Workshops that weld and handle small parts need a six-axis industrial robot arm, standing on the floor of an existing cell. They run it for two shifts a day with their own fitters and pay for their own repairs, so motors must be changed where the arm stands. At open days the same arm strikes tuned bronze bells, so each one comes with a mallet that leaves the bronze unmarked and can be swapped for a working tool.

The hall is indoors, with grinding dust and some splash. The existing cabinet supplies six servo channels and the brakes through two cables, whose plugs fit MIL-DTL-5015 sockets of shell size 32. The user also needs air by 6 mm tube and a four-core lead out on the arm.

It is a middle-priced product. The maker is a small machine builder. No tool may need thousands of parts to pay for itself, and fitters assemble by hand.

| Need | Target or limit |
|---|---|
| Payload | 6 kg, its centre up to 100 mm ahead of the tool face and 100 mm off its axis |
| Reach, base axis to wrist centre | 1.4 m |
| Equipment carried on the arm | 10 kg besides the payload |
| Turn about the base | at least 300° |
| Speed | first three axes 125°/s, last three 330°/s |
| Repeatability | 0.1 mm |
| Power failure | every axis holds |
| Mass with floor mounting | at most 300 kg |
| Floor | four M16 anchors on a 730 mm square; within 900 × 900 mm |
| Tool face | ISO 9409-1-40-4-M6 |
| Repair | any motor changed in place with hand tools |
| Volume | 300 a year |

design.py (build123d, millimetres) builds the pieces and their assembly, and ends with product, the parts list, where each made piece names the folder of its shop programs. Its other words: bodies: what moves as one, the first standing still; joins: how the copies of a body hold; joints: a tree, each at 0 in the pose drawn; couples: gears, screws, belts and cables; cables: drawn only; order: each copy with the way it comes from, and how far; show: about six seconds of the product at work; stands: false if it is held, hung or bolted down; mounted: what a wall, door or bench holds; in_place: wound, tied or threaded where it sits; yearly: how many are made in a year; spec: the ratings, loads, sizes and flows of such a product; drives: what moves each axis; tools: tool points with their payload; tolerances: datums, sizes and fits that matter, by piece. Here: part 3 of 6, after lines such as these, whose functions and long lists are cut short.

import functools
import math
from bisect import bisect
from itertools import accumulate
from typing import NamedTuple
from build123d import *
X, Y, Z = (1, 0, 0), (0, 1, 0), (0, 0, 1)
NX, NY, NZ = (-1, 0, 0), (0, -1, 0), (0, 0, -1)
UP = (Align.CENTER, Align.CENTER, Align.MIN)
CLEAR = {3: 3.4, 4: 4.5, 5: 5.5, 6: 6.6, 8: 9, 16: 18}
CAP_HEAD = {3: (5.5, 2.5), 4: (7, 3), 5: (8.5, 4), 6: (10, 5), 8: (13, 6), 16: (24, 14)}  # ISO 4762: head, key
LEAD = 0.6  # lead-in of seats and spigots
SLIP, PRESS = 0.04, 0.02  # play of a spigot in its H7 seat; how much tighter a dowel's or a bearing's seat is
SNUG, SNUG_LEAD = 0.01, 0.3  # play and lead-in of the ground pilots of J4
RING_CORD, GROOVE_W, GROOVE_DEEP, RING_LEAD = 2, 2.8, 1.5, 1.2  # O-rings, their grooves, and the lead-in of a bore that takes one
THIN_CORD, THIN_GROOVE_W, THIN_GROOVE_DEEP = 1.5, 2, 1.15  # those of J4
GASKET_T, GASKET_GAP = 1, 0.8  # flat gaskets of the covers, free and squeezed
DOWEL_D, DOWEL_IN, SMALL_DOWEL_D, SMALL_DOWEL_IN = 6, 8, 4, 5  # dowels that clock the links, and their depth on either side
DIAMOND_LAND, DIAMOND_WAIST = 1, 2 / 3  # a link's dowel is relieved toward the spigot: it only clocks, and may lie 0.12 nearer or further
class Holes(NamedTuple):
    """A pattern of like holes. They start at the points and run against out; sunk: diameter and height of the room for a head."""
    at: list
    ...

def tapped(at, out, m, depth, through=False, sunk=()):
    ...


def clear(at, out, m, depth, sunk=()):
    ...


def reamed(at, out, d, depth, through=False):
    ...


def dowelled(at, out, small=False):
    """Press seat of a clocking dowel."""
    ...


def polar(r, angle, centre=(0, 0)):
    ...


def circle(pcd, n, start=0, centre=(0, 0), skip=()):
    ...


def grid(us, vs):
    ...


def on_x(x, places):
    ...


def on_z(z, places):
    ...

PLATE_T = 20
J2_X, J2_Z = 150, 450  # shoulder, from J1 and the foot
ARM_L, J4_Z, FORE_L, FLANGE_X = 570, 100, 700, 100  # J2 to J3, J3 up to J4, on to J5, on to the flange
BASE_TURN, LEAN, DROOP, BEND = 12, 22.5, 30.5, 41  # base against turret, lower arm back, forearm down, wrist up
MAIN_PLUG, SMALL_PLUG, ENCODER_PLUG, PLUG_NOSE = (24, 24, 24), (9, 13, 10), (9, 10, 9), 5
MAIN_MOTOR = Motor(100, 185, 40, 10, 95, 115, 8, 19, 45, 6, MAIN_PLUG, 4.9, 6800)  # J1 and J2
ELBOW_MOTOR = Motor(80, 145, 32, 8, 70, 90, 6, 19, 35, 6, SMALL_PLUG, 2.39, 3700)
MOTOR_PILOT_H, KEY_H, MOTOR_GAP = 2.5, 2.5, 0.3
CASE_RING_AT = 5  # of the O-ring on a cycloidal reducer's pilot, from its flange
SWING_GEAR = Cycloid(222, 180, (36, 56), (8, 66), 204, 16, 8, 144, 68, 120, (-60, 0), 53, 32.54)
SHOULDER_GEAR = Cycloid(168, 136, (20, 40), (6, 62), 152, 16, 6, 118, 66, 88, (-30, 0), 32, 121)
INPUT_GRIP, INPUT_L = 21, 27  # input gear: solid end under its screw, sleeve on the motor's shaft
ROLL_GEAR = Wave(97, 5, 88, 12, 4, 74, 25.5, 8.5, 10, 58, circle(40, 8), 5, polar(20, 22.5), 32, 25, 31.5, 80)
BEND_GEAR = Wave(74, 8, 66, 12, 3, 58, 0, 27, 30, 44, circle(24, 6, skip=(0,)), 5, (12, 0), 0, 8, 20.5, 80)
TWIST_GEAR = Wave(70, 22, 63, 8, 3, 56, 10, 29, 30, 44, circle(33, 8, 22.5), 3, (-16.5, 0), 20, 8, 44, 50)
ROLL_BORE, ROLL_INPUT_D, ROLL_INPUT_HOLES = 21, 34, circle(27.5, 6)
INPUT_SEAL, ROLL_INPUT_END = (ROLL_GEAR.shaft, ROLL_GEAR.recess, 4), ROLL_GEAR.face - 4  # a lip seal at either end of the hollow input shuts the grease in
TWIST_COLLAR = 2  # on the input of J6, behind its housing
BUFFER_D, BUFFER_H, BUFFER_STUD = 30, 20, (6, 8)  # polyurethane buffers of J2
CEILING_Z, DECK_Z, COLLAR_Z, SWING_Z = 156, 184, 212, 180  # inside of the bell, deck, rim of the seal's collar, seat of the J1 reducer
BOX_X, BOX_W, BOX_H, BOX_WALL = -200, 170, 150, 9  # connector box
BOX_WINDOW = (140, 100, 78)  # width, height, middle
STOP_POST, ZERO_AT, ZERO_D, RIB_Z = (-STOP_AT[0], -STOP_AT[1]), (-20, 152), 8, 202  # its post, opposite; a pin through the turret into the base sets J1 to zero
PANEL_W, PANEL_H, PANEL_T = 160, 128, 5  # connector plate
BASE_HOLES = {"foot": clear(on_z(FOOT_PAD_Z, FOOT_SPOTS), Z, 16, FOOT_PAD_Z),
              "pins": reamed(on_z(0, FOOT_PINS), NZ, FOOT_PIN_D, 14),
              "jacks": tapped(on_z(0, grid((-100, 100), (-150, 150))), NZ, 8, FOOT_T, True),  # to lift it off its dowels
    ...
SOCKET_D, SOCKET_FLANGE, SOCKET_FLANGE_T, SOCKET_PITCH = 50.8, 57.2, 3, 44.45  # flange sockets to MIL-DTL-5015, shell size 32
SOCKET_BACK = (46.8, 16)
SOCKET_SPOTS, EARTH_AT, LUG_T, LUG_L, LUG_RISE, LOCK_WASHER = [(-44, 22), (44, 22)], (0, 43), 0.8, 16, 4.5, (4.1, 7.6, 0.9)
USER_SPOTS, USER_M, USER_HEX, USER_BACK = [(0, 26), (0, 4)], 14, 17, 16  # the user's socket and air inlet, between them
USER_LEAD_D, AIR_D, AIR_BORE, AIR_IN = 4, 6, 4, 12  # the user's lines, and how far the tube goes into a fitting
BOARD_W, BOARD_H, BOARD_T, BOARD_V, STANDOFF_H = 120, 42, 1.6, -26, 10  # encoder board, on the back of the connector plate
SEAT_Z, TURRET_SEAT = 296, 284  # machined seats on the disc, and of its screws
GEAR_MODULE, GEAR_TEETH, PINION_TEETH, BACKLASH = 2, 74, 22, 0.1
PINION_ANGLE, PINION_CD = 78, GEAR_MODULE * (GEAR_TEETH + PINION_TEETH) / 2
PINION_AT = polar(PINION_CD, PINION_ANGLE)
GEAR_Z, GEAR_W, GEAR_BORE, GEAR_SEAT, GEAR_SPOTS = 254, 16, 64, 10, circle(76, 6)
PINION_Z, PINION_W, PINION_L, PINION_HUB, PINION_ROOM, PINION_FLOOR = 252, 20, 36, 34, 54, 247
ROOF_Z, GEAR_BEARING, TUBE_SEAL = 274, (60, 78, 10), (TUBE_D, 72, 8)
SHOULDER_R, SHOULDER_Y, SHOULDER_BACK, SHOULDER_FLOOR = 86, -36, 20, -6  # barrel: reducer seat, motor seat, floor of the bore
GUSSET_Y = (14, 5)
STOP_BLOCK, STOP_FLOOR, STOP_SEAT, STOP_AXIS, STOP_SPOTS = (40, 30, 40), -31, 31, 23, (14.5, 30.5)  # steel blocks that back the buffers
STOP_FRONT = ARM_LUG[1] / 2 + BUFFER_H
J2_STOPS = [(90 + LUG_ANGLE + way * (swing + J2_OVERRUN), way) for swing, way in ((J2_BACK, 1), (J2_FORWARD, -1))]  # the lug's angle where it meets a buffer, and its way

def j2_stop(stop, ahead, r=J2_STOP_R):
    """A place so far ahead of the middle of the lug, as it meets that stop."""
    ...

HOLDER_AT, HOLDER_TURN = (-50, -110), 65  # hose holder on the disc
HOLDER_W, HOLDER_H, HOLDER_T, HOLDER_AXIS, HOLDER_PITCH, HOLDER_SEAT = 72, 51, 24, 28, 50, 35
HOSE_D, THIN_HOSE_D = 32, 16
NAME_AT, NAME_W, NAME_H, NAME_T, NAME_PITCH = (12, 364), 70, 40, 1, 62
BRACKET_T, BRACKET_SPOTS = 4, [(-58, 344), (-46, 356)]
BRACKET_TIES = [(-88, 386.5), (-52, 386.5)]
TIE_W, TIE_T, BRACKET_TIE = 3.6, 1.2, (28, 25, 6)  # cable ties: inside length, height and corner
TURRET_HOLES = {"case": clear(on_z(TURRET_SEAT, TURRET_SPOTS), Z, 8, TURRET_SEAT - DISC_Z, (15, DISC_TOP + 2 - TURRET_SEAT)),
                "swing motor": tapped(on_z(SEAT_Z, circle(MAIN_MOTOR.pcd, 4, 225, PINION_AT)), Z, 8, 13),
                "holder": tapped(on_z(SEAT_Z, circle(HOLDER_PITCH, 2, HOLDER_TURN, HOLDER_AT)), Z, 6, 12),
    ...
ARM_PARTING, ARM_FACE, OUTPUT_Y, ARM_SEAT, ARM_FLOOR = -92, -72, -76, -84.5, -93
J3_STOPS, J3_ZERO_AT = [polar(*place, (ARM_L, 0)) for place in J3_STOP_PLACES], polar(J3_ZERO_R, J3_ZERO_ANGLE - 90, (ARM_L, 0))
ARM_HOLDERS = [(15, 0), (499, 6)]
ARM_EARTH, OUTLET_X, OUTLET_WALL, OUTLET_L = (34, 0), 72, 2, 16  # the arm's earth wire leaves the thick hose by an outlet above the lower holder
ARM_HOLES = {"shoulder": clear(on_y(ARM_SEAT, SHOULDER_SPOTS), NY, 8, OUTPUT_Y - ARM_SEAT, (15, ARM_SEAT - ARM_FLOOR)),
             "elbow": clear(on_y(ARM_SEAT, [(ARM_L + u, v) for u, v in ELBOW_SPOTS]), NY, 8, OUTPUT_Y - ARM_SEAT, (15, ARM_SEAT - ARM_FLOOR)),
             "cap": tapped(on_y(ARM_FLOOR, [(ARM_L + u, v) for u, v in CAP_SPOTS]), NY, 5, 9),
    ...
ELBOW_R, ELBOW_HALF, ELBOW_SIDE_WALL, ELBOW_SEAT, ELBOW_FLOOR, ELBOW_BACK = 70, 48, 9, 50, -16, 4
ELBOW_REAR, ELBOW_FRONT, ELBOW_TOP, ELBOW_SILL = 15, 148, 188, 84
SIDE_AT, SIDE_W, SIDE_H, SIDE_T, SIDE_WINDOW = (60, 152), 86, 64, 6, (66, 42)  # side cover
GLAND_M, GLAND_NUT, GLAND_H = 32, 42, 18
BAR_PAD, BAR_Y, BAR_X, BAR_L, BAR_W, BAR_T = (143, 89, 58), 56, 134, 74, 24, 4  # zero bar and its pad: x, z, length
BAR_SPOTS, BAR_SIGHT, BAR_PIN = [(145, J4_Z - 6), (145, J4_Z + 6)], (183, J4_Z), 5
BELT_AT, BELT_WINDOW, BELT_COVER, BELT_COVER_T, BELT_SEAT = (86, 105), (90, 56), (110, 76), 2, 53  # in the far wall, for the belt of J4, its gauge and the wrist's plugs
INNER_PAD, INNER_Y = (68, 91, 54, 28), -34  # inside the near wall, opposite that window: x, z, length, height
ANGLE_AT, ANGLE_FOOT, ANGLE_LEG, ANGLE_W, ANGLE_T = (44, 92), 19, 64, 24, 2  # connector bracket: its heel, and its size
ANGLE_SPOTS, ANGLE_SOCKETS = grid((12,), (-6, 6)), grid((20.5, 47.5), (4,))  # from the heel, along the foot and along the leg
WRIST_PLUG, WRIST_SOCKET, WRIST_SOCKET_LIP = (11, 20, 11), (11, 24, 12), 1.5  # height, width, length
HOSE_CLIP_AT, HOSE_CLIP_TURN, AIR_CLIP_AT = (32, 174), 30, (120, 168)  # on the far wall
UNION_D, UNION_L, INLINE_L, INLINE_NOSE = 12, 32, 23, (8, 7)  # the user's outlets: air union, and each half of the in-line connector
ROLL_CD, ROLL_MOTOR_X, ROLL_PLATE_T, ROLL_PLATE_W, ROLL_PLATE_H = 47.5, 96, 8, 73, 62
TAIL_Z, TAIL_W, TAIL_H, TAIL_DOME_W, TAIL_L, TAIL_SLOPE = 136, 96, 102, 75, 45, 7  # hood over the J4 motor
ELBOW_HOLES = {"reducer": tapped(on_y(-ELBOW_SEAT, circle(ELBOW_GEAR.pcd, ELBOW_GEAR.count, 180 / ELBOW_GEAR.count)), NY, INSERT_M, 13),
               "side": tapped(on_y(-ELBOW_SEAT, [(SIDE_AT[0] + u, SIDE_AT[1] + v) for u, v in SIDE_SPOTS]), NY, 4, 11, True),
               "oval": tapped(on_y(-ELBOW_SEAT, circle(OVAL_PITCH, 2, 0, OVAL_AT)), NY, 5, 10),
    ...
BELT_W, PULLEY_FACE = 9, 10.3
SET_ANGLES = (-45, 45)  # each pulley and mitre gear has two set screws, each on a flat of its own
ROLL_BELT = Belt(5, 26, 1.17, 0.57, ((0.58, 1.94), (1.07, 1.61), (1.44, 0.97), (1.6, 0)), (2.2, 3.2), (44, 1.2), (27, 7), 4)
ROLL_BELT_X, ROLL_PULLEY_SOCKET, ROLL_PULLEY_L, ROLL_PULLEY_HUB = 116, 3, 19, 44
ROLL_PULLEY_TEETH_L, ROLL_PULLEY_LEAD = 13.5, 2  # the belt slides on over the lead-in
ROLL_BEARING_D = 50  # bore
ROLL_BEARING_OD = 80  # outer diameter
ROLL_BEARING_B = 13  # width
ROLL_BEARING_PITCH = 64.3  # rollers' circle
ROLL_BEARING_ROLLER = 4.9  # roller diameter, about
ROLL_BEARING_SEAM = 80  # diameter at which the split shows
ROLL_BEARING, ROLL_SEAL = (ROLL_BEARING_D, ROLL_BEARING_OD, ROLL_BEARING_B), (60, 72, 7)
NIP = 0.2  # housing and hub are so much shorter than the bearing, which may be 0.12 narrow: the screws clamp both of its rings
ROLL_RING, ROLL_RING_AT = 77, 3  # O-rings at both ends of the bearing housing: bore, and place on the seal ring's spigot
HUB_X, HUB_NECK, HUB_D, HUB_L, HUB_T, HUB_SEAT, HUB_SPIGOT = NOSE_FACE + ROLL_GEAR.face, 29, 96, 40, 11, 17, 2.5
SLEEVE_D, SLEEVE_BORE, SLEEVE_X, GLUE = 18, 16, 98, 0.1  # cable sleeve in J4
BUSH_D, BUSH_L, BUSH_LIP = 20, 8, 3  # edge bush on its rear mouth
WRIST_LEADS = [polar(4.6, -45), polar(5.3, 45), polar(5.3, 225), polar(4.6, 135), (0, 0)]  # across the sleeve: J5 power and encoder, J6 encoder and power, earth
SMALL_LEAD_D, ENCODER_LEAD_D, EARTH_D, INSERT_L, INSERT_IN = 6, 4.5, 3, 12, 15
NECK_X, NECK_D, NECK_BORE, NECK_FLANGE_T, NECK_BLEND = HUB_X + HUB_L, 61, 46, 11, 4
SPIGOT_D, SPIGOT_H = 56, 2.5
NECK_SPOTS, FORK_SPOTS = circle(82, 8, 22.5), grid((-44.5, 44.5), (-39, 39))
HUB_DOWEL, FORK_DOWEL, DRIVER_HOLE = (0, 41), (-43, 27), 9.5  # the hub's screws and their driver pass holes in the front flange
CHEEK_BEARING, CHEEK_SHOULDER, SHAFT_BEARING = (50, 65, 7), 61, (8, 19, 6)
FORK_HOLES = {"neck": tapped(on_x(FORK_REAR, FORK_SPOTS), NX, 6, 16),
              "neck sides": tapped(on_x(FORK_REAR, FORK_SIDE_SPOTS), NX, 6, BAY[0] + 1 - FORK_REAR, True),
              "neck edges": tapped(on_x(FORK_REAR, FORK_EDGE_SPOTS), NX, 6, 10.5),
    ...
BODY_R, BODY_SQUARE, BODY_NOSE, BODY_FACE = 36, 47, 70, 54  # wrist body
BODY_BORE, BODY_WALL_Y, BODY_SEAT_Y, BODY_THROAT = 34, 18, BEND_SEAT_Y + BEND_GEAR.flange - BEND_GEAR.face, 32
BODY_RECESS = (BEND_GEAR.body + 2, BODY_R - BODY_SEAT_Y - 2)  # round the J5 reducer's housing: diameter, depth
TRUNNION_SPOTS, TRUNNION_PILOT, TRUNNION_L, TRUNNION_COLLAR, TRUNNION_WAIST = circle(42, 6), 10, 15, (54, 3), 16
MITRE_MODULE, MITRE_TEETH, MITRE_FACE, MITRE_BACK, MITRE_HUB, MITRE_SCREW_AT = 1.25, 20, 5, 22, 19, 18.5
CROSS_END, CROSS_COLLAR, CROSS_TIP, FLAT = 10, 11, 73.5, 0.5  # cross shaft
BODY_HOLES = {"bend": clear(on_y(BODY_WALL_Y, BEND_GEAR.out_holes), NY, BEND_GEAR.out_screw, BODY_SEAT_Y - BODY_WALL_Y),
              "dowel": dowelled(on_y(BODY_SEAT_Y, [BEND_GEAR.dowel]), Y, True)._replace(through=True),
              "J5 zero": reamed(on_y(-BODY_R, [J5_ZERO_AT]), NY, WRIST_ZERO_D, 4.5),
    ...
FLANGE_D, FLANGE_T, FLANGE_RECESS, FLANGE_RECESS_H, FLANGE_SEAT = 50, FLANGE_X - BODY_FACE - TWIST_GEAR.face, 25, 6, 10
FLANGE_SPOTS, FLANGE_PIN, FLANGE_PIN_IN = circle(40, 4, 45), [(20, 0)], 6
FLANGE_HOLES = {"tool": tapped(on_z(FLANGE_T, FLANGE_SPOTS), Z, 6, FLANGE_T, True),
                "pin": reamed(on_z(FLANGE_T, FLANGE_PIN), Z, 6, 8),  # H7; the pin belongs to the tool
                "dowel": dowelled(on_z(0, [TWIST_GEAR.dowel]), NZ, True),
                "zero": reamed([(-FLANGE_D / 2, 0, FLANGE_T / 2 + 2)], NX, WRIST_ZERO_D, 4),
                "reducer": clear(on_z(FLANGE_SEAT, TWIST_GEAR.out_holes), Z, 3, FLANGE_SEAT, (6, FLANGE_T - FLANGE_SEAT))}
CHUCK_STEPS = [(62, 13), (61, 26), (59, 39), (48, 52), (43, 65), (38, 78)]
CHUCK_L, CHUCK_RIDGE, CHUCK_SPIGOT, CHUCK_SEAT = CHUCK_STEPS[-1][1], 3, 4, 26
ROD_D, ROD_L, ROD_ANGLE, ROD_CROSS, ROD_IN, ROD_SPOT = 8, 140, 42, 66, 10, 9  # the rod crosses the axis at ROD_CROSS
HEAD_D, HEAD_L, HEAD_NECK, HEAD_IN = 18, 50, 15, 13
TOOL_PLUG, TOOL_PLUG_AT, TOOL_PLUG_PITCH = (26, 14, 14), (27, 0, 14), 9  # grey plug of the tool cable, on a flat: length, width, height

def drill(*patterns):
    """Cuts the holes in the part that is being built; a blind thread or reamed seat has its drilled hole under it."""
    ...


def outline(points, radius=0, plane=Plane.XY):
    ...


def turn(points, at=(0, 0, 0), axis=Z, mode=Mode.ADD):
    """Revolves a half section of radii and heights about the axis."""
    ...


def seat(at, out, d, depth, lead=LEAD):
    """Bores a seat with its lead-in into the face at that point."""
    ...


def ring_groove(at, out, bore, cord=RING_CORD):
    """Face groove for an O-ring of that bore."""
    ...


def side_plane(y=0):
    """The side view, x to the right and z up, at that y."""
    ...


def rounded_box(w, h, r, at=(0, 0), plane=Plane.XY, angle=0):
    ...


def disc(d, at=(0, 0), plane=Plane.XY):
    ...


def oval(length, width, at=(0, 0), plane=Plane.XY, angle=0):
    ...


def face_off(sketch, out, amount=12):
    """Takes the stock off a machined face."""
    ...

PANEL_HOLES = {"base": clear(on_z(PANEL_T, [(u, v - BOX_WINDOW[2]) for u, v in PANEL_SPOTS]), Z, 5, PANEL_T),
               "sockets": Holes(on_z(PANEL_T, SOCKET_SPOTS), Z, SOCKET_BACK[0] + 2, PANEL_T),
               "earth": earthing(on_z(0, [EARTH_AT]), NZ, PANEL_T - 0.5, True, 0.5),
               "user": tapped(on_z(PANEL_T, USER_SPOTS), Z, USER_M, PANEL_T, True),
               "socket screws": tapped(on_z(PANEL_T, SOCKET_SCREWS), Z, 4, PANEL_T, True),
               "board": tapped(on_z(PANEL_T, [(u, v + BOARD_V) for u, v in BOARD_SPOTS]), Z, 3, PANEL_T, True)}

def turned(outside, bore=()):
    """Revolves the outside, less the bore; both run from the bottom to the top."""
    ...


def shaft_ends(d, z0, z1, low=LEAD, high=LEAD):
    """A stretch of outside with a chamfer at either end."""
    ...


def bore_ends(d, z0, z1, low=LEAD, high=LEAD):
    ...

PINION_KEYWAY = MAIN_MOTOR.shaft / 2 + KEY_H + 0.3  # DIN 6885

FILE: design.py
HUB_ROUNDS = [(ROLL_GEAR.recess - SNUG, -HUB_SPIGOT, NIP, SNUG_LEAD), (ROLL_BEARING[0] + PRESS / 2, NIP, ROLL_BEARING[2], LEAD), (ROLL_SEAL[0], ROLL_BEARING[2], HUB_NECK, 1)]  # diameter, from, to, lead-in


def hub_section(grind=0):
    """Spigot, bearing seat (k5) and seal track are ground in one holding; grind: the stock that turning leaves on them."""
    return ([*[p for d, low, high, lead in HUB_ROUNDS for p in shaft_ends(d + 2 * grind, low, high, lead + grind, 0)], *shaft_ends(HUB_D, HUB_NECK, HUB_L)],
            [*bore_ends(SLEEVE_D + GLUE, -HUB_SPIGOT, HUB_L - SPIGOT_H - 6, LEAD, 0), *bore_ends(SLEEVE_D + 8, HUB_L - SPIGOT_H - 6, HUB_L - SPIGOT_H - 0.5, 0, 0), *bore_ends(SPIGOT_D, HUB_L - SPIGOT_H - 0.5, HUB_L, 0)])


HUB_HOLES = {"reducer screws": clear(on_z(HUB_SEAT, ROLL_GEAR.out_holes), Z, ROLL_GEAR.out_screw, HUB_SEAT, (9.5, HUB_L - HUB_SEAT)),
             "tube screws": tapped(on_z(HUB_L, NECK_SPOTS), Z, 5, HUB_T, True),
             "tube dowel": dowelled(on_z(HUB_L, [HUB_DOWEL]), Z),
             "reducer dowel": dowelled(on_z(NIP, [ROLL_GEAR.dowel]), NZ, True),
             "zero": reamed([(-HUB_D / 2, 0, HUB_L - HUB_T / 2)], NX, BAR_PIN, 6)}


def make_roll_hub():
    with BuildPart() as hub:
        turned(*hub_section())
        drill(*HUB_HOLES.values())
    return hub.part


SLEEVE_L = HUB_X + HUB_L - SPIGOT_H - 6 - SLEEVE_X


def make_cable_sleeve():
    with BuildPart() as sleeve:
        with BuildSketch():
            Circle(SLEEVE_D / 2)
            Circle(SLEEVE_BORE / 2, mode=Mode.SUBTRACT)
        extrude(amount=SLEEVE_L)
    return sleeve.part


def pulley_diameter(belt):
    return belt.teeth * belt.pitch / math.pi - 2 * belt.land


def pulley_grooves(belt, z, height):
    depth, width = belt.groove
    with BuildSketch(Plane.XY.offset(z)) as grooves:
        with PolarLocations(pulley_diameter(belt) / 2 - depth + width, belt.teeth, 90 + 180 / belt.teeth):
            SlotOverall(2 * width, width)
    extrude(grooves.sketch, height, mode=Mode.SUBTRACT)


ROLL_PULLEY_SECTION = ([*shaft_ends(pulley_diameter(ROLL_BELT), 0, ROLL_PULLEY_TEETH_L, ROLL_PULLEY_LEAD, 0), *shaft_ends(ROLL_PULLEY_HUB, ROLL_PULLEY_TEETH_L, ROLL_PULLEY_L, 0)],
                       [*bore_ends(ROLL_BORE, 0, ROLL_PULLEY_L - ROLL_PULLEY_SOCKET, LEAD, 0), *bore_ends(ROLL_INPUT_D, ROLL_PULLEY_L - ROLL_PULLEY_SOCKET, ROLL_PULLEY_L, 0)])
ROLL_PULLEY_HOLES = clear(on_z(0, ROLL_INPUT_HOLES), NZ, 3, ROLL_PULLEY_L - ROLL_PULLEY_SOCKET)


def make_roll_pulley():  # HTD 5M
    with BuildPart() as pulley:
        turned(*ROLL_PULLEY_SECTION)
        pulley_grooves(ROLL_BELT, 0, ROLL_PULLEY_TEETH_L)
        drill(ROLL_PULLEY_HOLES)
    return pulley.part


def make_wrist_body():
    with BuildPart() as body:
        with BuildSketch(side_plane()):
            with BuildLine():
                Polyline((0, BODY_R), (BODY_SQUARE, BODY_R), (BODY_SQUARE, -BODY_R), (0, -BODY_R))
                ThreePointArc((0, -BODY_R), (-BODY_R, 0), (0, BODY_R))
            make_face()
        extrude(amount=BODY_R, both=True)
        extrude(disc(BODY_NOSE, plane=Plane.YZ.offset(BODY_SQUARE)), BODY_FACE - BODY_SQUARE)
        seat((0, -BODY_R, 0), NY, BODY_BORE, BODY_R + BODY_WALL_Y)
        seat((0, BODY_R, 0), Y, *BODY_RECESS, 0)
        seat((0, BODY_R - BODY_RECESS[1], 0), Y, BEND_GEAR.out, BODY_R - BODY_RECESS[1] - BODY_SEAT_Y)
        seat((BODY_FACE, 0, 0), X, TWIST_GEAR.body, TWIST_GEAR.back + 1)
        seat((BODY_FACE, 0, 0), X, BODY_THROAT, BODY_FACE - 4, 0)
        drill(*BODY_HOLES.values())
    return body.part


TRUNNION_END = TRUNNION_L - TRUNNION_COLLAR[1]
TRUNNION_SECTION = ([*shaft_ends(BODY_BORE - SLIP, -TRUNNION_PILOT, 0, LEAD, 0), *shaft_ends(CHEEK_BEARING[0] + PRESS / 2, 0, TRUNNION_END, LEAD, 0), *shaft_ends(TRUNNION_COLLAR[0], TRUNNION_END, TRUNNION_L, 0)],
                    [*bore_ends(SHAFT_BEARING[1] - PRESS / 2, -TRUNNION_PILOT, SHAFT_BEARING[2] - TRUNNION_PILOT, LEAD, 0), *bore_ends(TRUNNION_WAIST, SHAFT_BEARING[2] - TRUNNION_PILOT, TRUNNION_L - SHAFT_BEARING[2], 0, 0),
                     *bore_ends(SHAFT_BEARING[1] - PRESS / 2, TRUNNION_L - SHAFT_BEARING[2], TRUNNION_L, 0)])
TRUNNION_HOLES = clear(on_z(TRUNNION_L, TRUNNION_SPOTS), Z, 3, TRUNNION_L)


def make_trunnion():
    with BuildPart() as trunnion:
        turned(*TRUNNION_SECTION)
        drill(TRUNNION_HOLES)
    return trunnion.part


CROSS_SHOULDER = BODY_R - TRUNNION_PILOT
CROSS_SECTION = [*shaft_ends(SHAFT_BEARING[0], CROSS_END, MITRE_BACK, 0.4, 0), *shaft_ends(CROSS_COLLAR, MITRE_BACK, CROSS_SHOULDER, 0, 0), *shaft_ends(SHAFT_BEARING[0], CROSS_SHOULDER, CROSS_TIP, 0, 0.4)]
CROSS_FLATS = [(MITRE_BACK - 6.5, MITRE_BACK - 0.5), (CROSS_TIP - 7, CROSS_TIP)]


def screw_flats(d, z0, z1, angles=SET_ANGLES):
    """Flats for the set screws."""
    with Locations(*[Rot(0, 0, angle) * Pos(d / 2 - FLAT, 0, z0) for angle in angles]):
        Box(d, d, z1 - z0, align=(Align.MIN, Align.CENTER, Align.MIN), mode=Mode.SUBTRACT)


def set_holes(hub, z, m):
    """Their holes in a hub of that diameter."""
    return [Holes([(*polar(hub / 2, angle), z)], (*polar(1, angle), 0), m, hub / 2) for angle in SET_ANGLES]


def make_cross_shaft():
    with BuildPart() as shaft:
        turned(CROSS_SECTION)
        for span in CROSS_FLATS:
            screw_flats(SHAFT_BEARING[0], *span, (0, 90))
    return shaft.part


FLANGE_SECTION = ([*shaft_ends(TWIST_GEAR.recess - SLIP, -SPIGOT_H, 0, LEAD, 0), *shaft_ends(FLANGE_D, 0, FLANGE_T)],
                  [*bore_ends(12, -SPIGOT_H, FLANGE_T - FLANGE_RECESS_H, 0, 0), *bore_ends(FLANGE_RECESS, FLANGE_T - FLANGE_RECESS_H, FLANGE_T, 0)])


def make_tool_flange():
    with BuildPart() as flange:
        turned(*FLANGE_SECTION)
        drill(*FLANGE_HOLES.values())
    return flange.part


CHUCK_SECTION = [*shaft_ends(FLANGE_RECESS - SLIP, -CHUCK_SPIGOT, 0, LEAD, 0),
                 *[p for (d, end), start in zip(CHUCK_STEPS, [0] + [end for d, end in CHUCK_STEPS]) for p in ((d / 2 - CHUCK_RIDGE, start), (d / 2, end - 2), (d / 2, end - LEAD), (d / 2 - LEAD, end))]]
ROD_WAY = (math.sin(math.radians(ROD_ANGLE)), 0, math.cos(math.radians(ROD_ANGLE)))
ROD_MOUTH = tuple(Vector(0, 0, ROD_CROSS) + Vector(ROD_WAY) * ROD_SPOT)
CHUCK_HOLES = {"flange": clear(on_z(CHUCK_SEAT, FLANGE_SPOTS), Z, 6, CHUCK_SEAT, (11, CHUCK_L - CHUCK_SEAT)),
               "pin": dowelled(on_z(0, FLANGE_PIN), NZ),
               "rod": Holes([ROD_MOUTH], ROD_WAY, ROD_D + 0.1, ROD_SPOT + ROD_IN, through=False, sunk=(12, 24)),
               "plug": tapped([(TOOL_PLUG_AT[0], 0, TOOL_PLUG_AT[2] + u) for u in (0, TOOL_PLUG_PITCH)], X, 3, 8),
               "set screw": tapped([(0, -CHUCK_STEPS[-1][0] / 2 + 4, ROD_CROSS)], NY, 6, CHUCK_STEPS[-1][0] / 2 - 6, True, (10, 8))}


def plug_flat():
    return rounded_box(50, TOOL_PLUG[0] + 12, 1, (0, TOOL_PLUG_AT[2] - 4), Plane.YZ.offset(TOOL_PLUG_AT[0]))


def make_mallet_holder():
    with BuildPart() as holder:
        turned(CHUCK_SECTION)
        face_off(plug_flat(), X)
        drill(*CHUCK_HOLES.values())
    return holder.part


ROD_SECTION = shaft_ends(ROD_D, 0, ROD_L)


def make_mallet_rod():
    with BuildPart() as rod:
        turned(ROD_SECTION)
    return rod.part


HEAD_SECTION = [(r, z * side) for side in (-1, 1) for r, z in [(HEAD_D / 2 - 4, HEAD_L / 2), (HEAD_D / 2 - 1, HEAD_L / 2 - 2), (HEAD_D / 2, HEAD_L / 2 - 5), (HEAD_D / 2, HEAD_L / 2 - 10), (HEAD_NECK / 2 + 0.5, HEAD_L / 2 - 16)][::-side]]
HEAD_HOLE = Holes([(-HEAD_NECK / 2 - 0.5, 0, 0)], NX, ROD_D + 0.1, HEAD_IN, through=False)


def make_mallet_head():
    with BuildPart() as head:
        turned(HEAD_SECTION)
        drill(HEAD_HOLE)
    return head.part


# ---- Bought parts
def socket(af, z, depth):
    with BuildSketch(Plane.XY.offset(z)) as hexagon:
        RegularPolygon(af / 2, 6, major_radius=False)
    extrude(hexagon.sketch, -depth, mode=Mode.SUBTRACT)


@functools.cache
def make_cap_screw(m, length):  # ISO 4762
    head, key = CAP_HEAD[m]
    with BuildPart() as screw:
        turned([*shaft_ends(m, -length, 0, min(0.12 * m, 0.6), 0), *shaft_ends(head, 0, m, 0, m / 10)])
        socket(key, m, 0.55 * m)
    return screw.part


@functools.cache
def make_set_screw(m, length, key):  # ISO 4026, DIN 906
    with BuildPart() as screw:
        turned(shaft_ends(m, -length, 0, min(0.12 * m, 0.6), 0))
        socket(key, 0, 0.4 * length)
    return screw.part


@functools.cache
def make_ring(bore, outside, width):
    with BuildPart() as ring:
        turned(shaft_ends(outside, 0, width, 0, 0), bore_ends(bore, 0, width, 0, 0))
    return ring.part


@functools.cache
def make_pin(d, length):  # ISO 2338
    with BuildPart() as pin:
        turned(shaft_ends(d, 0, length, d / 10, d / 10))
    return pin.part


def make_diamond_pin(d=DOWEL_D, shank=DOWEL_IN, head=DOWEL_IN, under=PRESS):
    """Its shank is round; its head, so much under size, bears on two lands, on +y and -y."""
    half, r = DIAMOND_LAND / 2, (d - under) / 2
    with BuildPart() as pin:
        turned([*shaft_ends(d, 0, shank, d / 10, 0), *shaft_ends(d - under, shank, shank + head, 0, d / 10)] if under else shaft_ends(d, 0, shank + head, d / 10, d / 10))
        for side in (-1, 1):
            relief = [(side * half, r), (side * DIAMOND_WAIST * d / 2, 0), (side * half, -r), (side * d, -r), (side * d, r)]
            extrude(outline(relief, plane=Plane.XY.offset(shank)), head, dir=Z, mode=Mode.SUBTRACT)
    return pin.part


@functools.cache
def make_o_ring(bore, cord=RING_CORD):
    with BuildPart() as ring:
        Torus((bore + cord) / 2, cord / 2)
    return ring.part


@functools.cache
def make_bearing_ring(size, outer):
    bore, outside, width = size
    split_d, middle, ridge = bore + 0.32 * (outside - bore), width / 2, 0.15 * width
    track = lambda r: [(r, middle - ridge), (r + ridge, middle), (r, middle + ridge)]
    with BuildPart() as ring:
        if outer:
            r = split_d / 2 + 0.05
            turned(shaft_ends(outside, 0, width, 0.3, 0.3), [(r, 0), *track(r), (r, width)])
        else:
            r = split_d / 2
            turned([(r, 0), *track(r), (r, width)], bore_ends(bore, 0, width, 0.3, 0.3))
    return ring.part

def make_roll_bearing_outer_ring():
    p, h, c = ROLL_BEARING_PITCH / 2, ROLL_BEARING_ROLLER * 0.707, ROLL_BEARING_B / 2
    with BuildPart() as ring:
        with BuildSketch(Plane.XZ):
            with BuildLine():  # the V is the rollers' track
                Polyline((p + 0.25, 0), (ROLL_BEARING_OD / 2, 0), (ROLL_BEARING_OD / 2, ROLL_BEARING_B), (p + 0.25, ROLL_BEARING_B), (p + 0.25, c + h), (p + 0.25 + h, c), (p + 0.25, c - h), close=True)
            make_face()
        revolve(axis=Axis.Z)
        chamfer(ring.edges().filter_by(GeomType.CIRCLE).group_by(SortBy.RADIUS)[-1], ROLL_BEARING_B * 0.05)
        with BuildSketch(Plane.XZ):
            with Locations((ROLL_BEARING_SEAM / 2, c)):
                Rectangle(0.8, ROLL_BEARING_B * 0.04)
        revolve(axis=Axis.Z, mode=Mode.SUBTRACT)
    return ring.part


def make_roll_bearing_inner_ring():
    p, h, c = ROLL_BEARING_PITCH / 2, ROLL_BEARING_ROLLER * 0.707, ROLL_BEARING_B / 2
    with BuildPart() as ring:
        with BuildSketch(Plane.XZ):
            with BuildLine():
                Polyline((ROLL_BEARING_D / 2, 0), (p - 0.25, 0), (p - 0.25, c - h), (p, c - h), (p + h, c), (p, c + h), (p - 0.25, c + h), (p - 0.25, ROLL_BEARING_B), (ROLL_BEARING_D / 2, ROLL_BEARING_B), close=True)
            make_face()
        revolve(axis=Axis.Z)
        chamfer(ring.edges().filter_by(GeomType.CIRCLE).group_by(SortBy.RADIUS)[0], ROLL_BEARING_B * 0.05)
        with BuildSketch(Plane.XZ):
            with Locations((ROLL_BEARING_SEAM / 2, c)):
                Rectangle(0.8, ROLL_BEARING_B * 0.04)
        revolve(axis=Axis.Z, mode=Mode.SUBTRACT)
    return ring.part


def make_oil_seal(size):  # DIN 3760 A
    shaft, outside, w = size
    r, h = shaft / 2, (outside - shaft) / 2
    case = [(0.93, 0), (1, 0.1), (1, 0.9), (0.93, 1), (0.76, 1), (0.72, 0.95), (0.72, 0.28)]
    lip = [(0.3, 0.28), (0.25, 0.42), (0.36, 0.6), (0.36, 0.88), (0.3, 0.95), (0.23, 0.95), (0, 0.72), (0.2, 0.28), (0.22, 0)]
    with BuildPart() as seal:
        turn([*[(r + a * h, b * w) for a, b in case], *[(r + a * w, b * w) for a, b in lip]])
    return seal.part


def motor_spans(motor):
    """Heights of the back of the stator, the brake and the motor, and the rotor's diameter."""
    stator = motor.tail - motor.length + 0.22 * (motor.length - motor.tail)
    return stator, motor.tail - motor.length, -motor.length, round(0.55 * motor.frame)


def motor_plugs(motor):
    """Fronts of the power and the encoder socket, which lie on +x."""
    stator, brake, end, rotor = motor_spans(motor)
    return [((motor.frame + motor.plug[0]) / 2, 0.14 * motor.frame, stator + 0.3 * motor.frame), ((motor.frame + ENCODER_PLUG[0]) / 2, -0.14 * motor.frame, brake)]


def motor_mouths(motor):
    """Their mouths, from which the plugs stand out along z."""
    power, encoder = motor_plugs(motor)
    return [Pos(*power) * (Pos(0, 0, -0.28 * motor.frame) * Rot(180, 0, 0) if motor.rear_lead else Pos()), Pos(*encoder)]


def plug_nose(plug, mouth=Pos()):
    """Outline of a plug's nose and of its socket; one corner is cut off as a key."""
    h, w = (size / 2 - 1.2 for size in plug[:2])
    return outline([(-h, -w), (h, -w), (h, w - 2), (h - 2, w), (-h, w)], plane=Plane(mouth))


@functools.cache
def make_plug(plug):
    with BuildPart() as body:
        extrude(rounded_box(plug[0] - 0.6, plug[1], 1), plug[2])
        extrude(plug_nose(plug), PLUG_NOSE, dir=NZ)
    return body.part


def make_wrist_socket():
    """Its lip lies on z = 0, and a sprung arm at either side snaps in behind the sheet."""
    height, width, length = WRIST_SOCKET
    half, catch = width / 2, -ANGLE_T - 0.05
    with BuildPart() as shell:
        extrude(rounded_box(height, width, 0.3), -length)
        extrude(rounded_box(height + 3, width + 2, 1), WRIST_SOCKET_LIP)
        extrude(plug_nose(WRIST_PLUG, Pos(0, 0, WRIST_SOCKET_LIP)), PLUG_NOSE + 0.5, dir=NZ, mode=Mode.SUBTRACT)
        for side in (-1, 1):
            slit = [(half, -1.5), (half - 1.8, -1.5), (half - 1.8, 2 - length), (half - 0.8, 2 - length), (half - 0.8, catch), (half, catch)]
            barb = [(half, catch), (half + 0.65, catch), (half, catch - 3)]
            extrude(outline([(side * y, z) for y, z in slit], plane=Plane.YZ), height / 2, both=True, mode=Mode.SUBTRACT)
            extrude(outline([(side * y, z) for y, z in barb], plane=Plane.YZ), height / 2 - 2, both=True)
    return shell.part


def motor_outline(motor, z, grooved):
    with BuildSketch(Plane.XY.offset(z)) as shape:
        Rectangle(motor.frame, motor.frame)
        chamfer(shape.vertices(), 0.05 * motor.frame)
        if grooved:  # room for the screws
            with PolarLocations(motor.pcd / 2 + motor.frame / 4 - 0.95 * motor.screw - 0.6, 4, 45):
                Rectangle(motor.frame / 2, motor.frame, mode=Mode.SUBTRACT)
    return shape.sketch


@functools.cache
def make_motor_stator(motor):
    stator, brake, end, rotor = motor_spans(motor)
    x, y, z = motor_plugs(motor)[0]
    with BuildPart() as case:
        extrude(motor_outline(motor, 0, False), -motor.flange)
        extrude(motor_outline(motor, -motor.flange, True), stator + motor.flange)
        turned(shaft_ends(motor.pilot - SLIP, 0, MOTOR_PILOT_H, 0, 0.4))
        with Locations((x - 1, y, z)):
            Box(motor.plug[0] + 2, motor.plug[1], 0.28 * motor.frame, align=(Align.CENTER, Align.CENTER, Align.MAX))
        extrude(plug_nose(motor.plug, motor_mouths(motor)[0]), PLUG_NOSE + 0.5, dir=Z if motor.rear_lead else NZ, mode=Mode.SUBTRACT)
        turn([(0, stator), (rotor / 2 + MOTOR_GAP, stator), (rotor / 2 + MOTOR_GAP, -motor.flange - 2), (motor.shaft / 2 + MOTOR_GAP, -motor.flange - 2),
              (motor.shaft / 2 + MOTOR_GAP, MOTOR_PILOT_H), (0, MOTOR_PILOT_H)], mode=Mode.SUBTRACT)
        drill(clear(on_z(0, circle(motor.pcd, 4, 45)), Z, motor.screw, motor.flange))
    return case.part


@functools.cache
def make_motor_brake(motor):
    stator, brake, end, rotor = motor_spans(motor)
    with BuildPart() as case:
        extrude(motor_outline(motor, stator, True), brake - stator)
        with Locations((0, 0, stator)):
            Hole(motor.shaft / 2 + MOTOR_GAP, stator - brake)
    return case.part


@functools.cache
def make_motor_encoder(motor):
    stator, brake, end, rotor = motor_spans(motor)
    x, y, z = motor_plugs(motor)[1]
    with BuildPart() as cap:
        turned(shaft_ends(0.78 * motor.frame, end, brake, 0.05 * motor.frame, 0))
        with Locations((0, y, brake)):
            Box(x + ENCODER_PLUG[0] / 2, ENCODER_PLUG[1], 0.45 * motor.tail, align=(Align.MIN, Align.CENTER, Align.MAX))
        extrude(plug_nose(ENCODER_PLUG, motor_mouths(motor)[1]), PLUG_NOSE + 0.5, dir=NZ, mode=Mode.SUBTRACT)
        with Locations((0, 0, brake)):
            Hole(motor.shaft / 2 + MOTOR_GAP, motor.tail / 2)
    return cap.part


@functools.cache
def make_motor_rotor(motor):
    stator, brake, end, rotor = motor_spans(motor)
    with BuildPart() as shaft:
        turned([*shaft_ends(motor.shaft, brake - motor.tail / 2 + 1, stator + 1, 0, 0), *shaft_ends(rotor, stator + 1, -motor.flange - 3, 0, 0), *shaft_ends(motor.shaft, -motor.flange - 3, motor.reach, 0, 0.5)])
        if motor.key:
            extrude(oval(motor.reach - 14, motor.key, (0, motor.reach / 2 + 5), Plane.YZ, 90), motor.shaft / 2 + KEY_H)
            drill(Holes([(0, 0, motor.reach)], Z, 6, 14))
        else:
            screw_flats(motor.shaft, 4, motor.reach)
    return shaft.part


def case_ring(gear):
    """Bore of the O-ring on the reducer's pilot."""
    return round(gear.pilot - 2 * GROOVE_DEEP)


@functools.cache
def make_cycloid_case(gear):
    with BuildPart() as case:
        turned([*shaft_ends(gear.pilot - SLIP * (gear is not SWING_GEAR), gear.case[0], gear.flange[0], 1, 0), *shaft_ends(gear.od, *gear.flange), *shaft_ends(gear.pilot - SLIP, gear.flange[1], gear.case[1], 0, 1)],
               bore_ends(gear.carrier + 0.6, *gear.case, 0, 0))
        r, z = case_ring(gear) / 2, gear.flange[1] + CASE_RING_AT
        turn([(r, z - GROOVE_W / 2), (r + RING_CORD, z - GROOVE_W / 2), (r + RING_CORD, z + GROOVE_W / 2), (r, z + GROOVE_W / 2)], mode=Mode.SUBTRACT)
        drill(Holes(on_z(gear.flange[1], circle(gear.pcd, gear.count)), Z, gear.screw if gear is SWING_GEAR else CLEAR[gear.screw], gear.flange[1] - gear.flange[0]),
              Holes(on_z(gear.flange[1], [polar(gear.pcd / 2, 180 + 180 / gear.count)]), Z, DOWEL_D + PRESS, DOWEL_IN + 1))
    return case.part


CARRIER_SEAT, SLEEVE_FLANGE = 58, (86, GEAR_Z - SWING_Z - 12, GEAR_Z - SWING_Z)


def make_cycloid_carrier(gear, spots):
    with BuildPart() as carrier:
        if gear is SWING_GEAR:
            turned(shaft_ends(gear.carrier - SLIP, 0, gear.length), [*bore_ends(gear.bore, 0, 30, 0, 0), *bore_ends(GEAR_BORE + 0.6, 30, SLEEVE_FLANGE[1] - 0.3, 0, 0), *bore_ends(SLEEVE_FLANGE[0] + 0.6, SLEEVE_FLANGE[1] - 0.3, gear.length, 0, 0)])
            drill(clear(on_z(CARRIER_SEAT, spots), Z, 8, CARRIER_SEAT, (14, gear.length - CARRIER_SEAT)))
        else:
            turned(shaft_ends(gear.carrier - SLIP, 0, gear.length), bore_ends(gear.bore + 0.6, 0, gear.length, 0, 0))
            drill(Holes(on_z(0, spots), NZ, 8, 16))
        drill(Holes([(gear.dowel[0], -gear.dowel[1], 0)], NZ, DOWEL_D + PRESS, DOWEL_IN + 1))
    return carrier.part


def make_swing_input():
    d, low, high = SLEEVE_FLANGE
    shoulder, top = ROOF_Z - SWING_Z, ROOF_Z - SWING_Z + GEAR_BEARING[2]
    with BuildPart() as sleeve:
        turned([*shaft_ends(GEAR_BORE, 30.3, low, 0, 0), *shaft_ends(d, low, high, 0, 0), *shaft_ends(GEAR_BORE - SLIP, high, shoulder, 0, 0.4), *shaft_ends(GEAR_BEARING[0], shoulder, top, 0)], bore_ends(SWING_GEAR.bore, 30.3, top, 0, 0))
        drill(Holes(on_z(high, GEAR_SPOTS), Z, 4, 9))
    return sleeve.part


@functools.cache
def make_input_gear():
    """Sold with the J2 and J3 reducers, bored for the motor; the shaft's end lies on z = 0."""
    with BuildPart() as gear:
        turned(shaft_ends(SHOULDER_GEAR.bore, -INPUT_GRIP, INPUT_L), [*bore_ends(CLEAR[6], -INPUT_GRIP, 0, 0, 0), *bore_ends(MAIN_MOTOR.shaft, 0, INPUT_L, 0)])
        Box(PINION_KEYWAY, MAIN_MOTOR.key, INPUT_L, align=(Align.MIN, Align.CENTER, Align.MIN), mode=Mode.SUBTRACT)
    return gear.part


def wave_thread(gear):
    return 1.5 * gear.out_screw + 2


def wave_step(gear):
    """Where the output begins inside the housing."""
    return min(6, gear.face - wave_thread(gear) - 3)


def make_wave_housing(gear):
    play, lead = (SNUG, SNUG_LEAD) if gear is ROLL_GEAR else (SLIP, 0.8)
    with BuildPart() as case:
        behind = shaft_ends(gear.body - SLIP, -gear.back, 0, 0.8, 0) if gear.back else []
        turned([*behind, *shaft_ends(gear.od, 0, gear.flange, 0, 0), *shaft_ends(gear.body - play, gear.flange, gear.front, 0, lead)],
               [*bore_ends(gear.shaft + 0.9, -gear.back, wave_step(gear), 0, 0), *bore_ends(gear.out + 0.9, wave_step(gear), gear.front, 0, 0)])
        if gear is ROLL_GEAR:
            seat((0, 0, -gear.back), NZ, *INPUT_SEAL[1:], 0)
            ring_groove((0, 0, gear.flange), Z, ROLL_RING, THIN_CORD)
        drill(clear(on_z(gear.flange, circle(gear.pcd, gear.count, 180 / gear.count)), Z, gear.screw, gear.flange))
    return case.part


def make_wave_output(gear):
    with BuildPart() as output:
        turned(shaft_ends(gear.out - SLIP, wave_step(gear) + 0.3, gear.face, 0.5, 0.5))
        if gear.recess:
            seat((0, 0, gear.face), Z, gear.recess, gear.face - ROLL_INPUT_END + INPUT_SEAL[2] if gear is ROLL_GEAR else SPIGOT_H + 0.5, 0)
        seat((0, 0, wave_step(gear)), NZ, gear.shaft + 0.9, gear.face if gear is ROLL_GEAR else 6, 0)
        drill(Holes(on_z(gear.face, gear.out_holes), Z, gear.out_screw, wave_thread(gear)), Holes(on_z(gear.face, [gear.dowel]), Z, SMALL_DOWEL_D + PRESS, SMALL_DOWEL_IN + 1))
    return output.part


def make_wave_input(gear, hub=0):
    with BuildPart() as shaft:
        if gear is ROLL_GEAR:
            turned([*shaft_ends(ROLL_INPUT_D - SLIP, -gear.shaft_end, -gear.back - 0.4, 0.4, 0), *shaft_ends(gear.shaft, -gear.back - 0.4, ROLL_INPUT_END, 0, 0)], bore_ends(ROLL_BORE, -gear.shaft_end, ROLL_INPUT_END, 0, 0))
            drill(Holes(on_z(-gear.shaft_end, ROLL_INPUT_HOLES), NZ, 3, 5))
        else:
            turned(shaft_ends(gear.shaft, -gear.shaft_end, 11.5, 0.4, 0))
            screw_flats(gear.shaft, -gear.shaft_end, -hub)
        if gear is TWIST_GEAR:
            turned(shaft_ends(CROSS_COLLAR, -gear.back - TWIST_COLLAR, -gear.back - 0.5, 0, 0))
    return shaft.part


def pulley_length(belt):
    return belt.hub[1] + 2 * belt.flange[1] + PULLEY_FACE


@functools.cache
def make_pulley(belt, bore, flanged=True):
    (flange, thick), (hub, hub_l), end = belt.flange, belt.hub, pulley_length(belt)
    low, high = hub_l + thick * flanged, end - thick * flanged
    teeth = shaft_ends(pulley_diameter(belt), low, high, 0, 0)
    with BuildPart() as pulley:
        turned([*shaft_ends(hub, 0, hub_l, 0, 0), *([*shaft_ends(flange, hub_l, low, 0, 0), *teeth, *shaft_ends(flange, high, end, 0, 0)] if flanged else teeth)], bore_ends(bore, 0, end, 0, 0))
        pulley_grooves(belt, low, high - low)
        drill(*set_holes(hub, hub_l / 2, belt.screw))
    return pulley.part


def make_belt(belt, span):
    """Round two like pulleys, one at the origin and one at x = span."""
    r = belt.teeth * belt.pitch / (2 * math.pi)

    def point(s, h):
        if s < span:
            return s, r + h
        if s < span + math.pi * r:
            return polar(r + h, 90 - math.degrees((s - span) / r), (span, 0))
        if s < 2 * span + math.pi * r:
            return 2 * span + math.pi * r - s, -r - h
        return polar(r + h, -90 - math.degrees((s - 2 * span - math.pi * r) / r))

    half = [(u, -belt.land - depth) for u, depth in belt.tooth[::3] + belt.tooth[2:3]]
    tooth = sorted([(-u, h) for u, h in half] + half)
    inside = [point((k + 0.5) * belt.pitch + u, h) for k in range(round(2 * span / belt.pitch) + belt.teeth) for u, h in tooth]
    with BuildPart() as loop:
        back = oval(span + 2 * (r + belt.back), 2 * (r + belt.back), (span / 2, 0)).face().outer_wire()
        extrude(Face(back, [Wire.make_polygon(inside)]), BELT_W / 2, both=True)
    return loop.part


@functools.cache
def make_mitre_gear():
    """Straight teeth; the cones' apex is the origin, and a gap lies on +x."""
    pitch = MITRE_MODULE * MITRE_TEETH / 2
    cone, virtual, pressure = pitch * math.sqrt(2), pitch * math.sqrt(2), math.radians(20)
    small = 1 - MITRE_FACE / cone
    on_back = lambda h: (pitch + h / math.sqrt(2), pitch - h / math.sqrt(2))  # radius and height on the back cone, h above the pitch line
    involute = lambda a: math.tan(a) - a
    tip, root = on_back(MITRE_MODULE), on_back(-1.25 * MITRE_MODULE)

    def flank(h, side):
        thick = (math.pi * MITRE_MODULE / 2 - 1.5 * BACKLASH) / (2 * virtual) + involute(pressure) - involute(math.acos(min(virtual * math.cos(pressure) / (virtual + h), 1)))
        r, z = on_back(h)
        return Vector(*polar(r, side * (180 / MITRE_TEETH - math.degrees(thick * math.sqrt(2)))), z)

    heights = [k * MITRE_MODULE for k in (-1.25, -0.5, 0.3, 1.2)]
    corners = [flank(h, -1) for h in heights[::-1]] + [flank(h, 1) for h in heights]
    normal = Vector(1, 0, 1).normalized()
    gap = Solid.make_loft([Wire.make_polygon([p * (f * cone / p.dot(normal)) for p in corners]) for f in (small - 0.1, 1.05)], True)
    with BuildPart() as gear:
        turned([(small * root[0], small * root[1]), (small * tip[0], small * tip[1]), tip, on_back(-1.8 * MITRE_MODULE), (MITRE_HUB / 2, on_back(-1.8 * MITRE_MODULE)[1]), (MITRE_HUB / 2, MITRE_BACK)],
               bore_ends(SHAFT_BEARING[0], small * root[1], MITRE_BACK, 0, 0.3))
        with PolarLocations(0, MITRE_TEETH):
            add(gap, mode=Mode.SUBTRACT)
        drill(*set_holes(MITRE_HUB, MITRE_SCREW_AT, 4))
    return gear.part


def make_hose_holder():
    """Split holder for the corrugated hose, its foot on z = 0; the hose runs along y."""
    with BuildPart() as holder:
        with BuildSketch(Plane.XZ) as front:
            Rectangle(HOLDER_W, HOLDER_H, align=(Align.CENTER, Align.MIN))
            fillet(front.vertices().group_by(Axis.Y)[-1], HOLDER_H - HOLDER_AXIS - 2)
            with Locations((0, HOLDER_AXIS)):
                Circle(HOSE_D / 2 + 0.5, mode=Mode.SUBTRACT)
            with Locations(*grid((-HOLDER_W / 2, HOLDER_W / 2), (HOLDER_AXIS,))):
                Rectangle(3, 1, mode=Mode.SUBTRACT)
        extrude(amount=HOLDER_T / 2, both=True)
        drill(clear(on_z(HOLDER_SEAT, circle(HOLDER_PITCH, 2)), Z, 6, HOLDER_SEAT, (11, HOLDER_H)))
    return holder.part


def make_hose_gland():
    with BuildPart() as gland:
        turned([*shaft_ends(GLAND_M, -SIDE_T, 0, 0, 0), *shaft_ends(GLAND_NUT - 2, 0, GLAND_H, 0, 2)], [*bore_ends(24, -SIDE_T, 4, 0, 0), *bore_ends(HOSE_D + 0.5, 4, GLAND_H, 0, 0)])
        with BuildSketch():
            RegularPolygon(GLAND_NUT / 2, 8, major_radius=False)
            Circle(GLAND_NUT / 2 - 2, mode=Mode.SUBTRACT)
        extrude(amount=7)
    return gland.part


def make_hose_outlet():
    """Split sleeve round the thick hose, with a grommet on +x."""
    r = HOSE_D / 2 + OUTLET_WALL
    with BuildPart() as outlet:
        turned(shaft_ends(2 * r, -OUTLET_L / 2, OUTLET_L / 2), bore_ends(HOSE_D, -OUTLET_L / 2, OUTLET_L / 2, 0, 0))
        extrude(disc(EARTH_D + 6, plane=Plane.YZ.offset(r - 1)), 3)
        drill(Holes([(r + 2, 0, 0)], X, EARTH_D + 1, OUTLET_WALL + 3))
    return outlet.part


def make_sleeve_bush():
    with BuildPart() as bush:
        turned(shaft_ends(BUSH_D, -BUSH_LIP, BUSH_L - BUSH_LIP, 0.4, 0.4), [*bore_ends(SLEEVE_BORE - 0.2, -BUSH_LIP, 0, 1.2, 0), *bore_ends(SLEEVE_D - 0.1, 0, BUSH_L - BUSH_LIP, 0, 0.3)])
    return bush.part


INSERT_HOLES = [((3 * u, 3 * v), d) for (u, v), d in zip(WRIST_LEADS, (SMALL_LEAD_D, ENCODER_LEAD_D, ENCODER_LEAD_D, SMALL_LEAD_D, EARTH_D))]


def make_lead_insert():
    """Split rubber insert that grips the wrist's leads in the front of the tube."""
    with BuildPart() as insert:
        turned(shaft_ends(NECK_BORE + 3.4, 0, INSERT_L, 2.5, 2.5))
        drill(*[Holes(on_z(INSERT_L, [spot]), Z, d, INSERT_L) for spot, d in INSERT_HOLES])
    return insert.part


def make_tool_plug():
    """Its foot lies on z = 0, and the cable enters along x."""
    length, width, height = TOOL_PLUG
    with BuildPart() as plug:
        Box(length, width, height, align=UP)
        chamfer(plug.edges().group_by(Axis.Z)[-1], 1.5)
        seat((-length / 2, 0, height / 2 + 1), NX, CABLE_D + 0.2, 7, 0)
        drill(clear(on_z(height - 4, [(0, 0), (TOOL_PLUG_PITCH, 0)]), Z, 3, height - 4, (6, 4)))
    return plug.part


def make_socket():
    with BuildPart() as shell:
        turned([*shaft_ends(SOCKET_BACK[0], -SOCKET_BACK[1], 0, 1, 0), *shaft_ends(SOCKET_D, 0, 22, 0, 1)])
        extrude(rounded_box(SOCKET_FLANGE, SOCKET_FLANGE, 5), SOCKET_FLANGE_T)
        seat((0, 0, 22), Z, SOCKET_D - 5, 14)
        with Locations((0, SOCKET_D / 2 - 3, 8)):  # key
            Box(3, 3, 12, align=UP)
        drill(clear(on_z(SOCKET_FLANGE_T, circle(SOCKET_PITCH * math.sqrt(2), 4, 45)), Z, 4, SOCKET_FLANGE_T))
    return shell.part


def bulkhead(d, height):
    """Thread, hexagon and nose of a fitting that is screwed into the connector plate."""
    turned([*shaft_ends(USER_M, -USER_BACK, 0, LEAD, 0), *shaft_ends(d, 0, height, 0)])
    extrude(outline(circle(USER_HEX / math.cos(math.pi / 6), 6)), 4, dir=Z)


def make_user_socket():  # M12 A to IEC 61076-2-101
    with BuildPart() as shell:
        bulkhead(12, 14)
        seat((0, 0, 14), Z, 8.4, 9, 0.3)
        with Locations((0, 4.2, 5)):  # key
            Box(1.2, 2, 8, align=UP)
    return shell.part


def air_way(low, high):
    """The passage through a push-in fitting, with a seat for the tube at either end."""
    seat((0, 0, high), Z, AIR_BORE, high - low, 0)
    seat((0, 0, high), Z, AIR_D, AIR_IN, 0.3)
    seat((0, 0, low), NZ, AIR_D, AIR_IN, 0.3)


def make_air_inlet():
    with BuildPart() as fitting:
        bulkhead(11, 12)
        air_way(-USER_BACK, 12)
    return fitting.part


def make_air_union():
    end = UNION_L / 2
    with BuildPart() as fitting:
        turned([*shaft_ends(UNION_D - 2, -end, 3 - end, LEAD, 0), *shaft_ends(UNION_D, 3 - end, end - 3), *shaft_ends(UNION_D - 2, end - 3, end, 0)])
        air_way(-end, end)
    return fitting.part


def make_inline_socket():  # M8 A to IEC 61076-2-104
    with BuildPart() as shell:
        turned(shaft_ends(CABLE_D, -INLINE_L, 0, 2, 0.3))
        seat((0, 0, 0), Z, INLINE_NOSE[0], INLINE_NOSE[1] + 2, 0)
    return shell.part


def make_inline_plug():
    with BuildPart() as shell:
        turned([*shaft_ends(INLINE_NOSE[0], -INLINE_NOSE[1], 0, LEAD, 0), *shaft_ends(CABLE_D, 0, INLINE_L, 0.3, 2)])
    return shell.part


def make_earth_lug():
    """Ring terminal for M4; its barrel points along x."""
    with BuildPart() as lug:
        extrude(disc(8), LUG_T)
        extrude(outline([(3, 0), (4.6, 0), (7, 3), (8, 3), (8, 4.5), (6.5, 4.5), (4, LUG_T), (3, LUG_T)], plane=Plane.XZ), 1.5, both=True)
        extrude(disc(5, (0, LUG_RISE), Plane.YZ.offset(LUG_L - 8.5)), 8.5)
        drill(Holes([(0, 0, LUG_T)], Z, 4.3, LUG_T))
    return lug.part


def make_cable_tie(length, height, corner):
    """Drawn up round what passes along z; its head is on +x."""
    with BuildPart() as tie:
        extrude(rounded_box(length + 2 * TIE_T, height + 2 * TIE_T, corner + TIE_T), TIE_W / 2, both=True)
        with Locations((length / 2 + 2.5, 0, 0)):
            Box(5, 6, TIE_W + 2)
        extrude(rounded_box(length, height, corner), TIE_W, both=True, mode=Mode.SUBTRACT)
    return tie.part


def make_standoff():
    with BuildPart() as post:
        with BuildSketch():
            RegularPolygon(2.75, 6, major_radius=False)
        extrude(amount=STANDOFF_H)
        turned(shaft_ends(3, -4, 0, 0.3, 0))
        drill(Holes([(0, 0, STANDOFF_H)], Z, 3, 7))
    return post.part


def make_stop_buffer():
    with BuildPart() as buffer:
        turned([*shaft_ends(BUFFER_STUD[0], -BUFFER_STUD[1], 0, LEAD, 0), *shaft_ends(BUFFER_D, 0, BUFFER_H, 0, 2)])
    return buffer.part


CABLE_D, POWER_D, SIGNAL_D, LEADS_D, CLIP_T = 10, 18, 16, 12, 1.5  # tool cable, power trunk, signal trunk with the user's lines, both leads of J3


def clip_eye(d):
    """Where the cable lies in a P-clip."""
    return d / 2 + 9, d / 2 + 3.5


@functools.cache
def make_cable_clip(m, d=CABLE_D):
    """P-clip with its tab on z = 0; the cable runs along x."""
    reach, height = clip_eye(d)
    with BuildPart() as clip:
        with BuildSketch(Plane.YZ):
            with Locations((reach, height)):
                Circle(d / 2 + CLIP_T)
            with Locations((-6, 0)):
                Rectangle(14, CLIP_T, align=(Align.MIN, Align.MIN))
            Polygon((7, 0), (reach - 1, 3), (reach - 4, 5), (7, CLIP_T), align=None)
            with Locations((reach, height)):
                Circle(d / 2, mode=Mode.SUBTRACT)
        extrude(amount=5, both=True)
        drill(clear([(0, 0, CLIP_T)], Z, m, CLIP_T))
    return clip.part


def at(point, z_dir, x_dir=None):
    return Location(Plane(point, x_dir=x_dir or (Y if abs(z_dir[0]) > 0.9 else X), z_dir=z_dir))


FLOOR = Rot(0, 0, BASE_TURN)
BASE = FLOOR * Pos(0, 0, PLATE_T)
TURRET = Pos(0, 0, PLATE_T)
ARM = TURRET * Pos(J2_X, 0, J2_Z) * Rot(0, -90 - LEAN, 0)
ELBOW = ARM * Pos(ARM_L, 0, 0) * Rot(0, 90 + LEAN + DROOP, 0)
FORE = ELBOW * Pos(0, 0, J4_Z)
FORK = FORE * Pos(FORE_L, 0, 0)
WRIST = FORK * Rot(0, -BEND, 0)

ON_GASKET = Pos(0, 0, GASKET_GAP)
PANEL_FACE = BASE * at((BOX_X, 0, BOX_WINDOW[2]), NX, NY)
PANEL = PANEL_FACE * ON_GASKET
BOARD = PANEL * at((0, BOARD_V, -STANDOFF_H), NZ, NX)
SOCKETS = [PANEL * Pos(u, v, PANEL_T) for u, v in SOCKET_SPOTS]
USER_SOCKET, AIR_INLET = [PANEL * Pos(u, v, PANEL_T) for u, v in USER_SPOTS]
EARTHS = [frame * at(p, holes["earth"].out, way) for frame, holes, way in  # 1 on the connector plate, 2 to 4 in the base, 5 to 7 on the turret, 8 in the arm, 9 and 10 in the elbow, 11 on the fork
          ((PANEL, PANEL_HOLES, X), (BASE, BASE_HOLES, NX), (TURRET, TURRET_HOLES, NX), (ARM, ARM_HOLES, X), (ELBOW, ELBOW_HOLES, NX), (FORK, FORK_HOLES, NX)) for p in holes["earth"].at]
POWER_CLIPS = [BASE * at(BASE_HOLES["clips"].at[0], NZ, Y), TURRET * at(TURRET_HOLES["clips"].at[0], Y, Z)]
SIGNAL_CLIPS = [BASE * at(BASE_HOLES["clips"].at[1], NZ, NX), TURRET * at(TURRET_HOLES["clips"].at[1], Y, NZ)]
SWING = BASE * Pos(0, 0, SWING_Z)
CENTRE_GEAR = TURRET * Pos(0, 0, GEAR_Z) * Rot(0, 0, PINION_ANGLE + 180 / GEAR_TEETH)
SWING_MOTOR = TURRET * at((*PINION_AT, SEAT_Z), NZ)
PINION = TURRET * Pos(*PINION_AT, PINION_Z) * Rot(0, 0, PINION_ANGLE)
SHOULDER = TURRET * at((J2_X, OUTPUT_Y, J2_Z), Y)
SHOULDER_MOTOR = TURRET * at((J2_X, SHOULDER_BACK, J2_Z), NY, NZ)
SHOULDER_INPUT = SHOULDER_MOTOR * at((0, 0, MAIN_MOTOR.reach), NZ)
NAME = TURRET * at((NAME_AT[0], -GUSSET_Y[0], NAME_AT[1]), NY)
TIE_BRACKET = TURRET * at((0, GUSSET_Y[1] + BRACKET_T, 0), NY)
HOLDERS = [TURRET * Pos(*HOLDER_AT, SEAT_Z) * Rot(0, 0, HOLDER_TURN), *[ARM * at((x, ARM_FLOOR, z), NY, Z) for x, z in ARM_HOLDERS]]
HOSE_OUTLET = ARM * at((OUTLET_X, ARM_FLOOR - HOLDER_AXIS, 0), X, Z)
BRACKET_LOOPS = [TURRET * at((x, GUSSET_Y[1] + BRACKET_TIE[0] / 2 - BRACKET_TIE[2], z + TIE_T + BRACKET_TIE[1] / 2), X) for x, z in BRACKET_TIES]
HOSE_LOOPS = [ARM * at((520, -131, 3), X, (0, -3, -1)), ELBOW * at((12, -149, 136), (5, 1, 3), (1, -5, 0))]
STOP_BLOCKS = [TURRET * at((x, STOP_FLOOR, z), NY, (u, 0, v)) for angle, way in J2_STOPS for (x, z), (u, v) in [(j2_stop((angle, way), STOP_FRONT), polar(1, angle + 90 * way))]]
STOP_SLEEVES = [BASE * Pos(*STOP_POST, RIB_Z), *[ARM * at((x, ARM_FACE, z), Y) for x, z in J3_STOPS]]
BOSS_CAP = ARM * at((ARM_L, ARM_FLOOR, 0), NY)
ELBOW_DRIVE = ELBOW * at((0, ELBOW_BACK, 0), NY)
ELBOW_INPUT = ELBOW_DRIVE * at((0, 0, ELBOW_MOTOR.reach), NZ)
HOOD_FACE, TAIL_FACE, SIDE_FACE = ELBOW * at((0, ELBOW_SEAT, 0), Y), ELBOW * at((ELBOW_REAR, 0, TAIL_Z), NX), ELBOW * at((SIDE_AT[0], -ELBOW_SEAT, SIDE_AT[1]), NY)
HOOD, TAIL, SIDE = HOOD_FACE * ON_GASKET, TAIL_FACE * ON_GASKET, SIDE_FACE * ON_GASKET
BAR = ELBOW * at((BAR_X, -BAR_Y, J4_Z), NY)
BELT_FACE = ELBOW * at((BELT_AT[0], BELT_SEAT, BELT_AT[1]), Y)
BELT_LID = BELT_FACE * ON_GASKET
ANGLE = ELBOW * Pos(ANGLE_AT[0], INNER_Y, ANGLE_AT[1])
WRIST_SOCKETS = [ANGLE * at(p, X, Z) for p in on_x(ANGLE_T, ANGLE_SOCKETS[::-1])]  # J5, J6
WRIST_PLUGS = [place * Pos(0, 0, WRIST_SOCKET_LIP) for place in WRIST_SOCKETS]
LEAD_CLIP = ELBOW * at(*ELBOW_HOLES["lead clip"].at, Y, NZ)
HOSE_CLIP, AIR_CLIP = [ELBOW * at(p, Y) * Rot(0, 0, -angle) for p, angle in zip(ELBOW_HOLES["user clips"].at, (HOSE_CLIP_TURN, 0))]
AIR_UNION = AIR_CLIP * at((0, *clip_eye(UNION_D)), X)
ROLL_DRIVE = ELBOW * at((ROLL_MOTOR_X, 0, J4_Z + ROLL_CD), X, NZ)
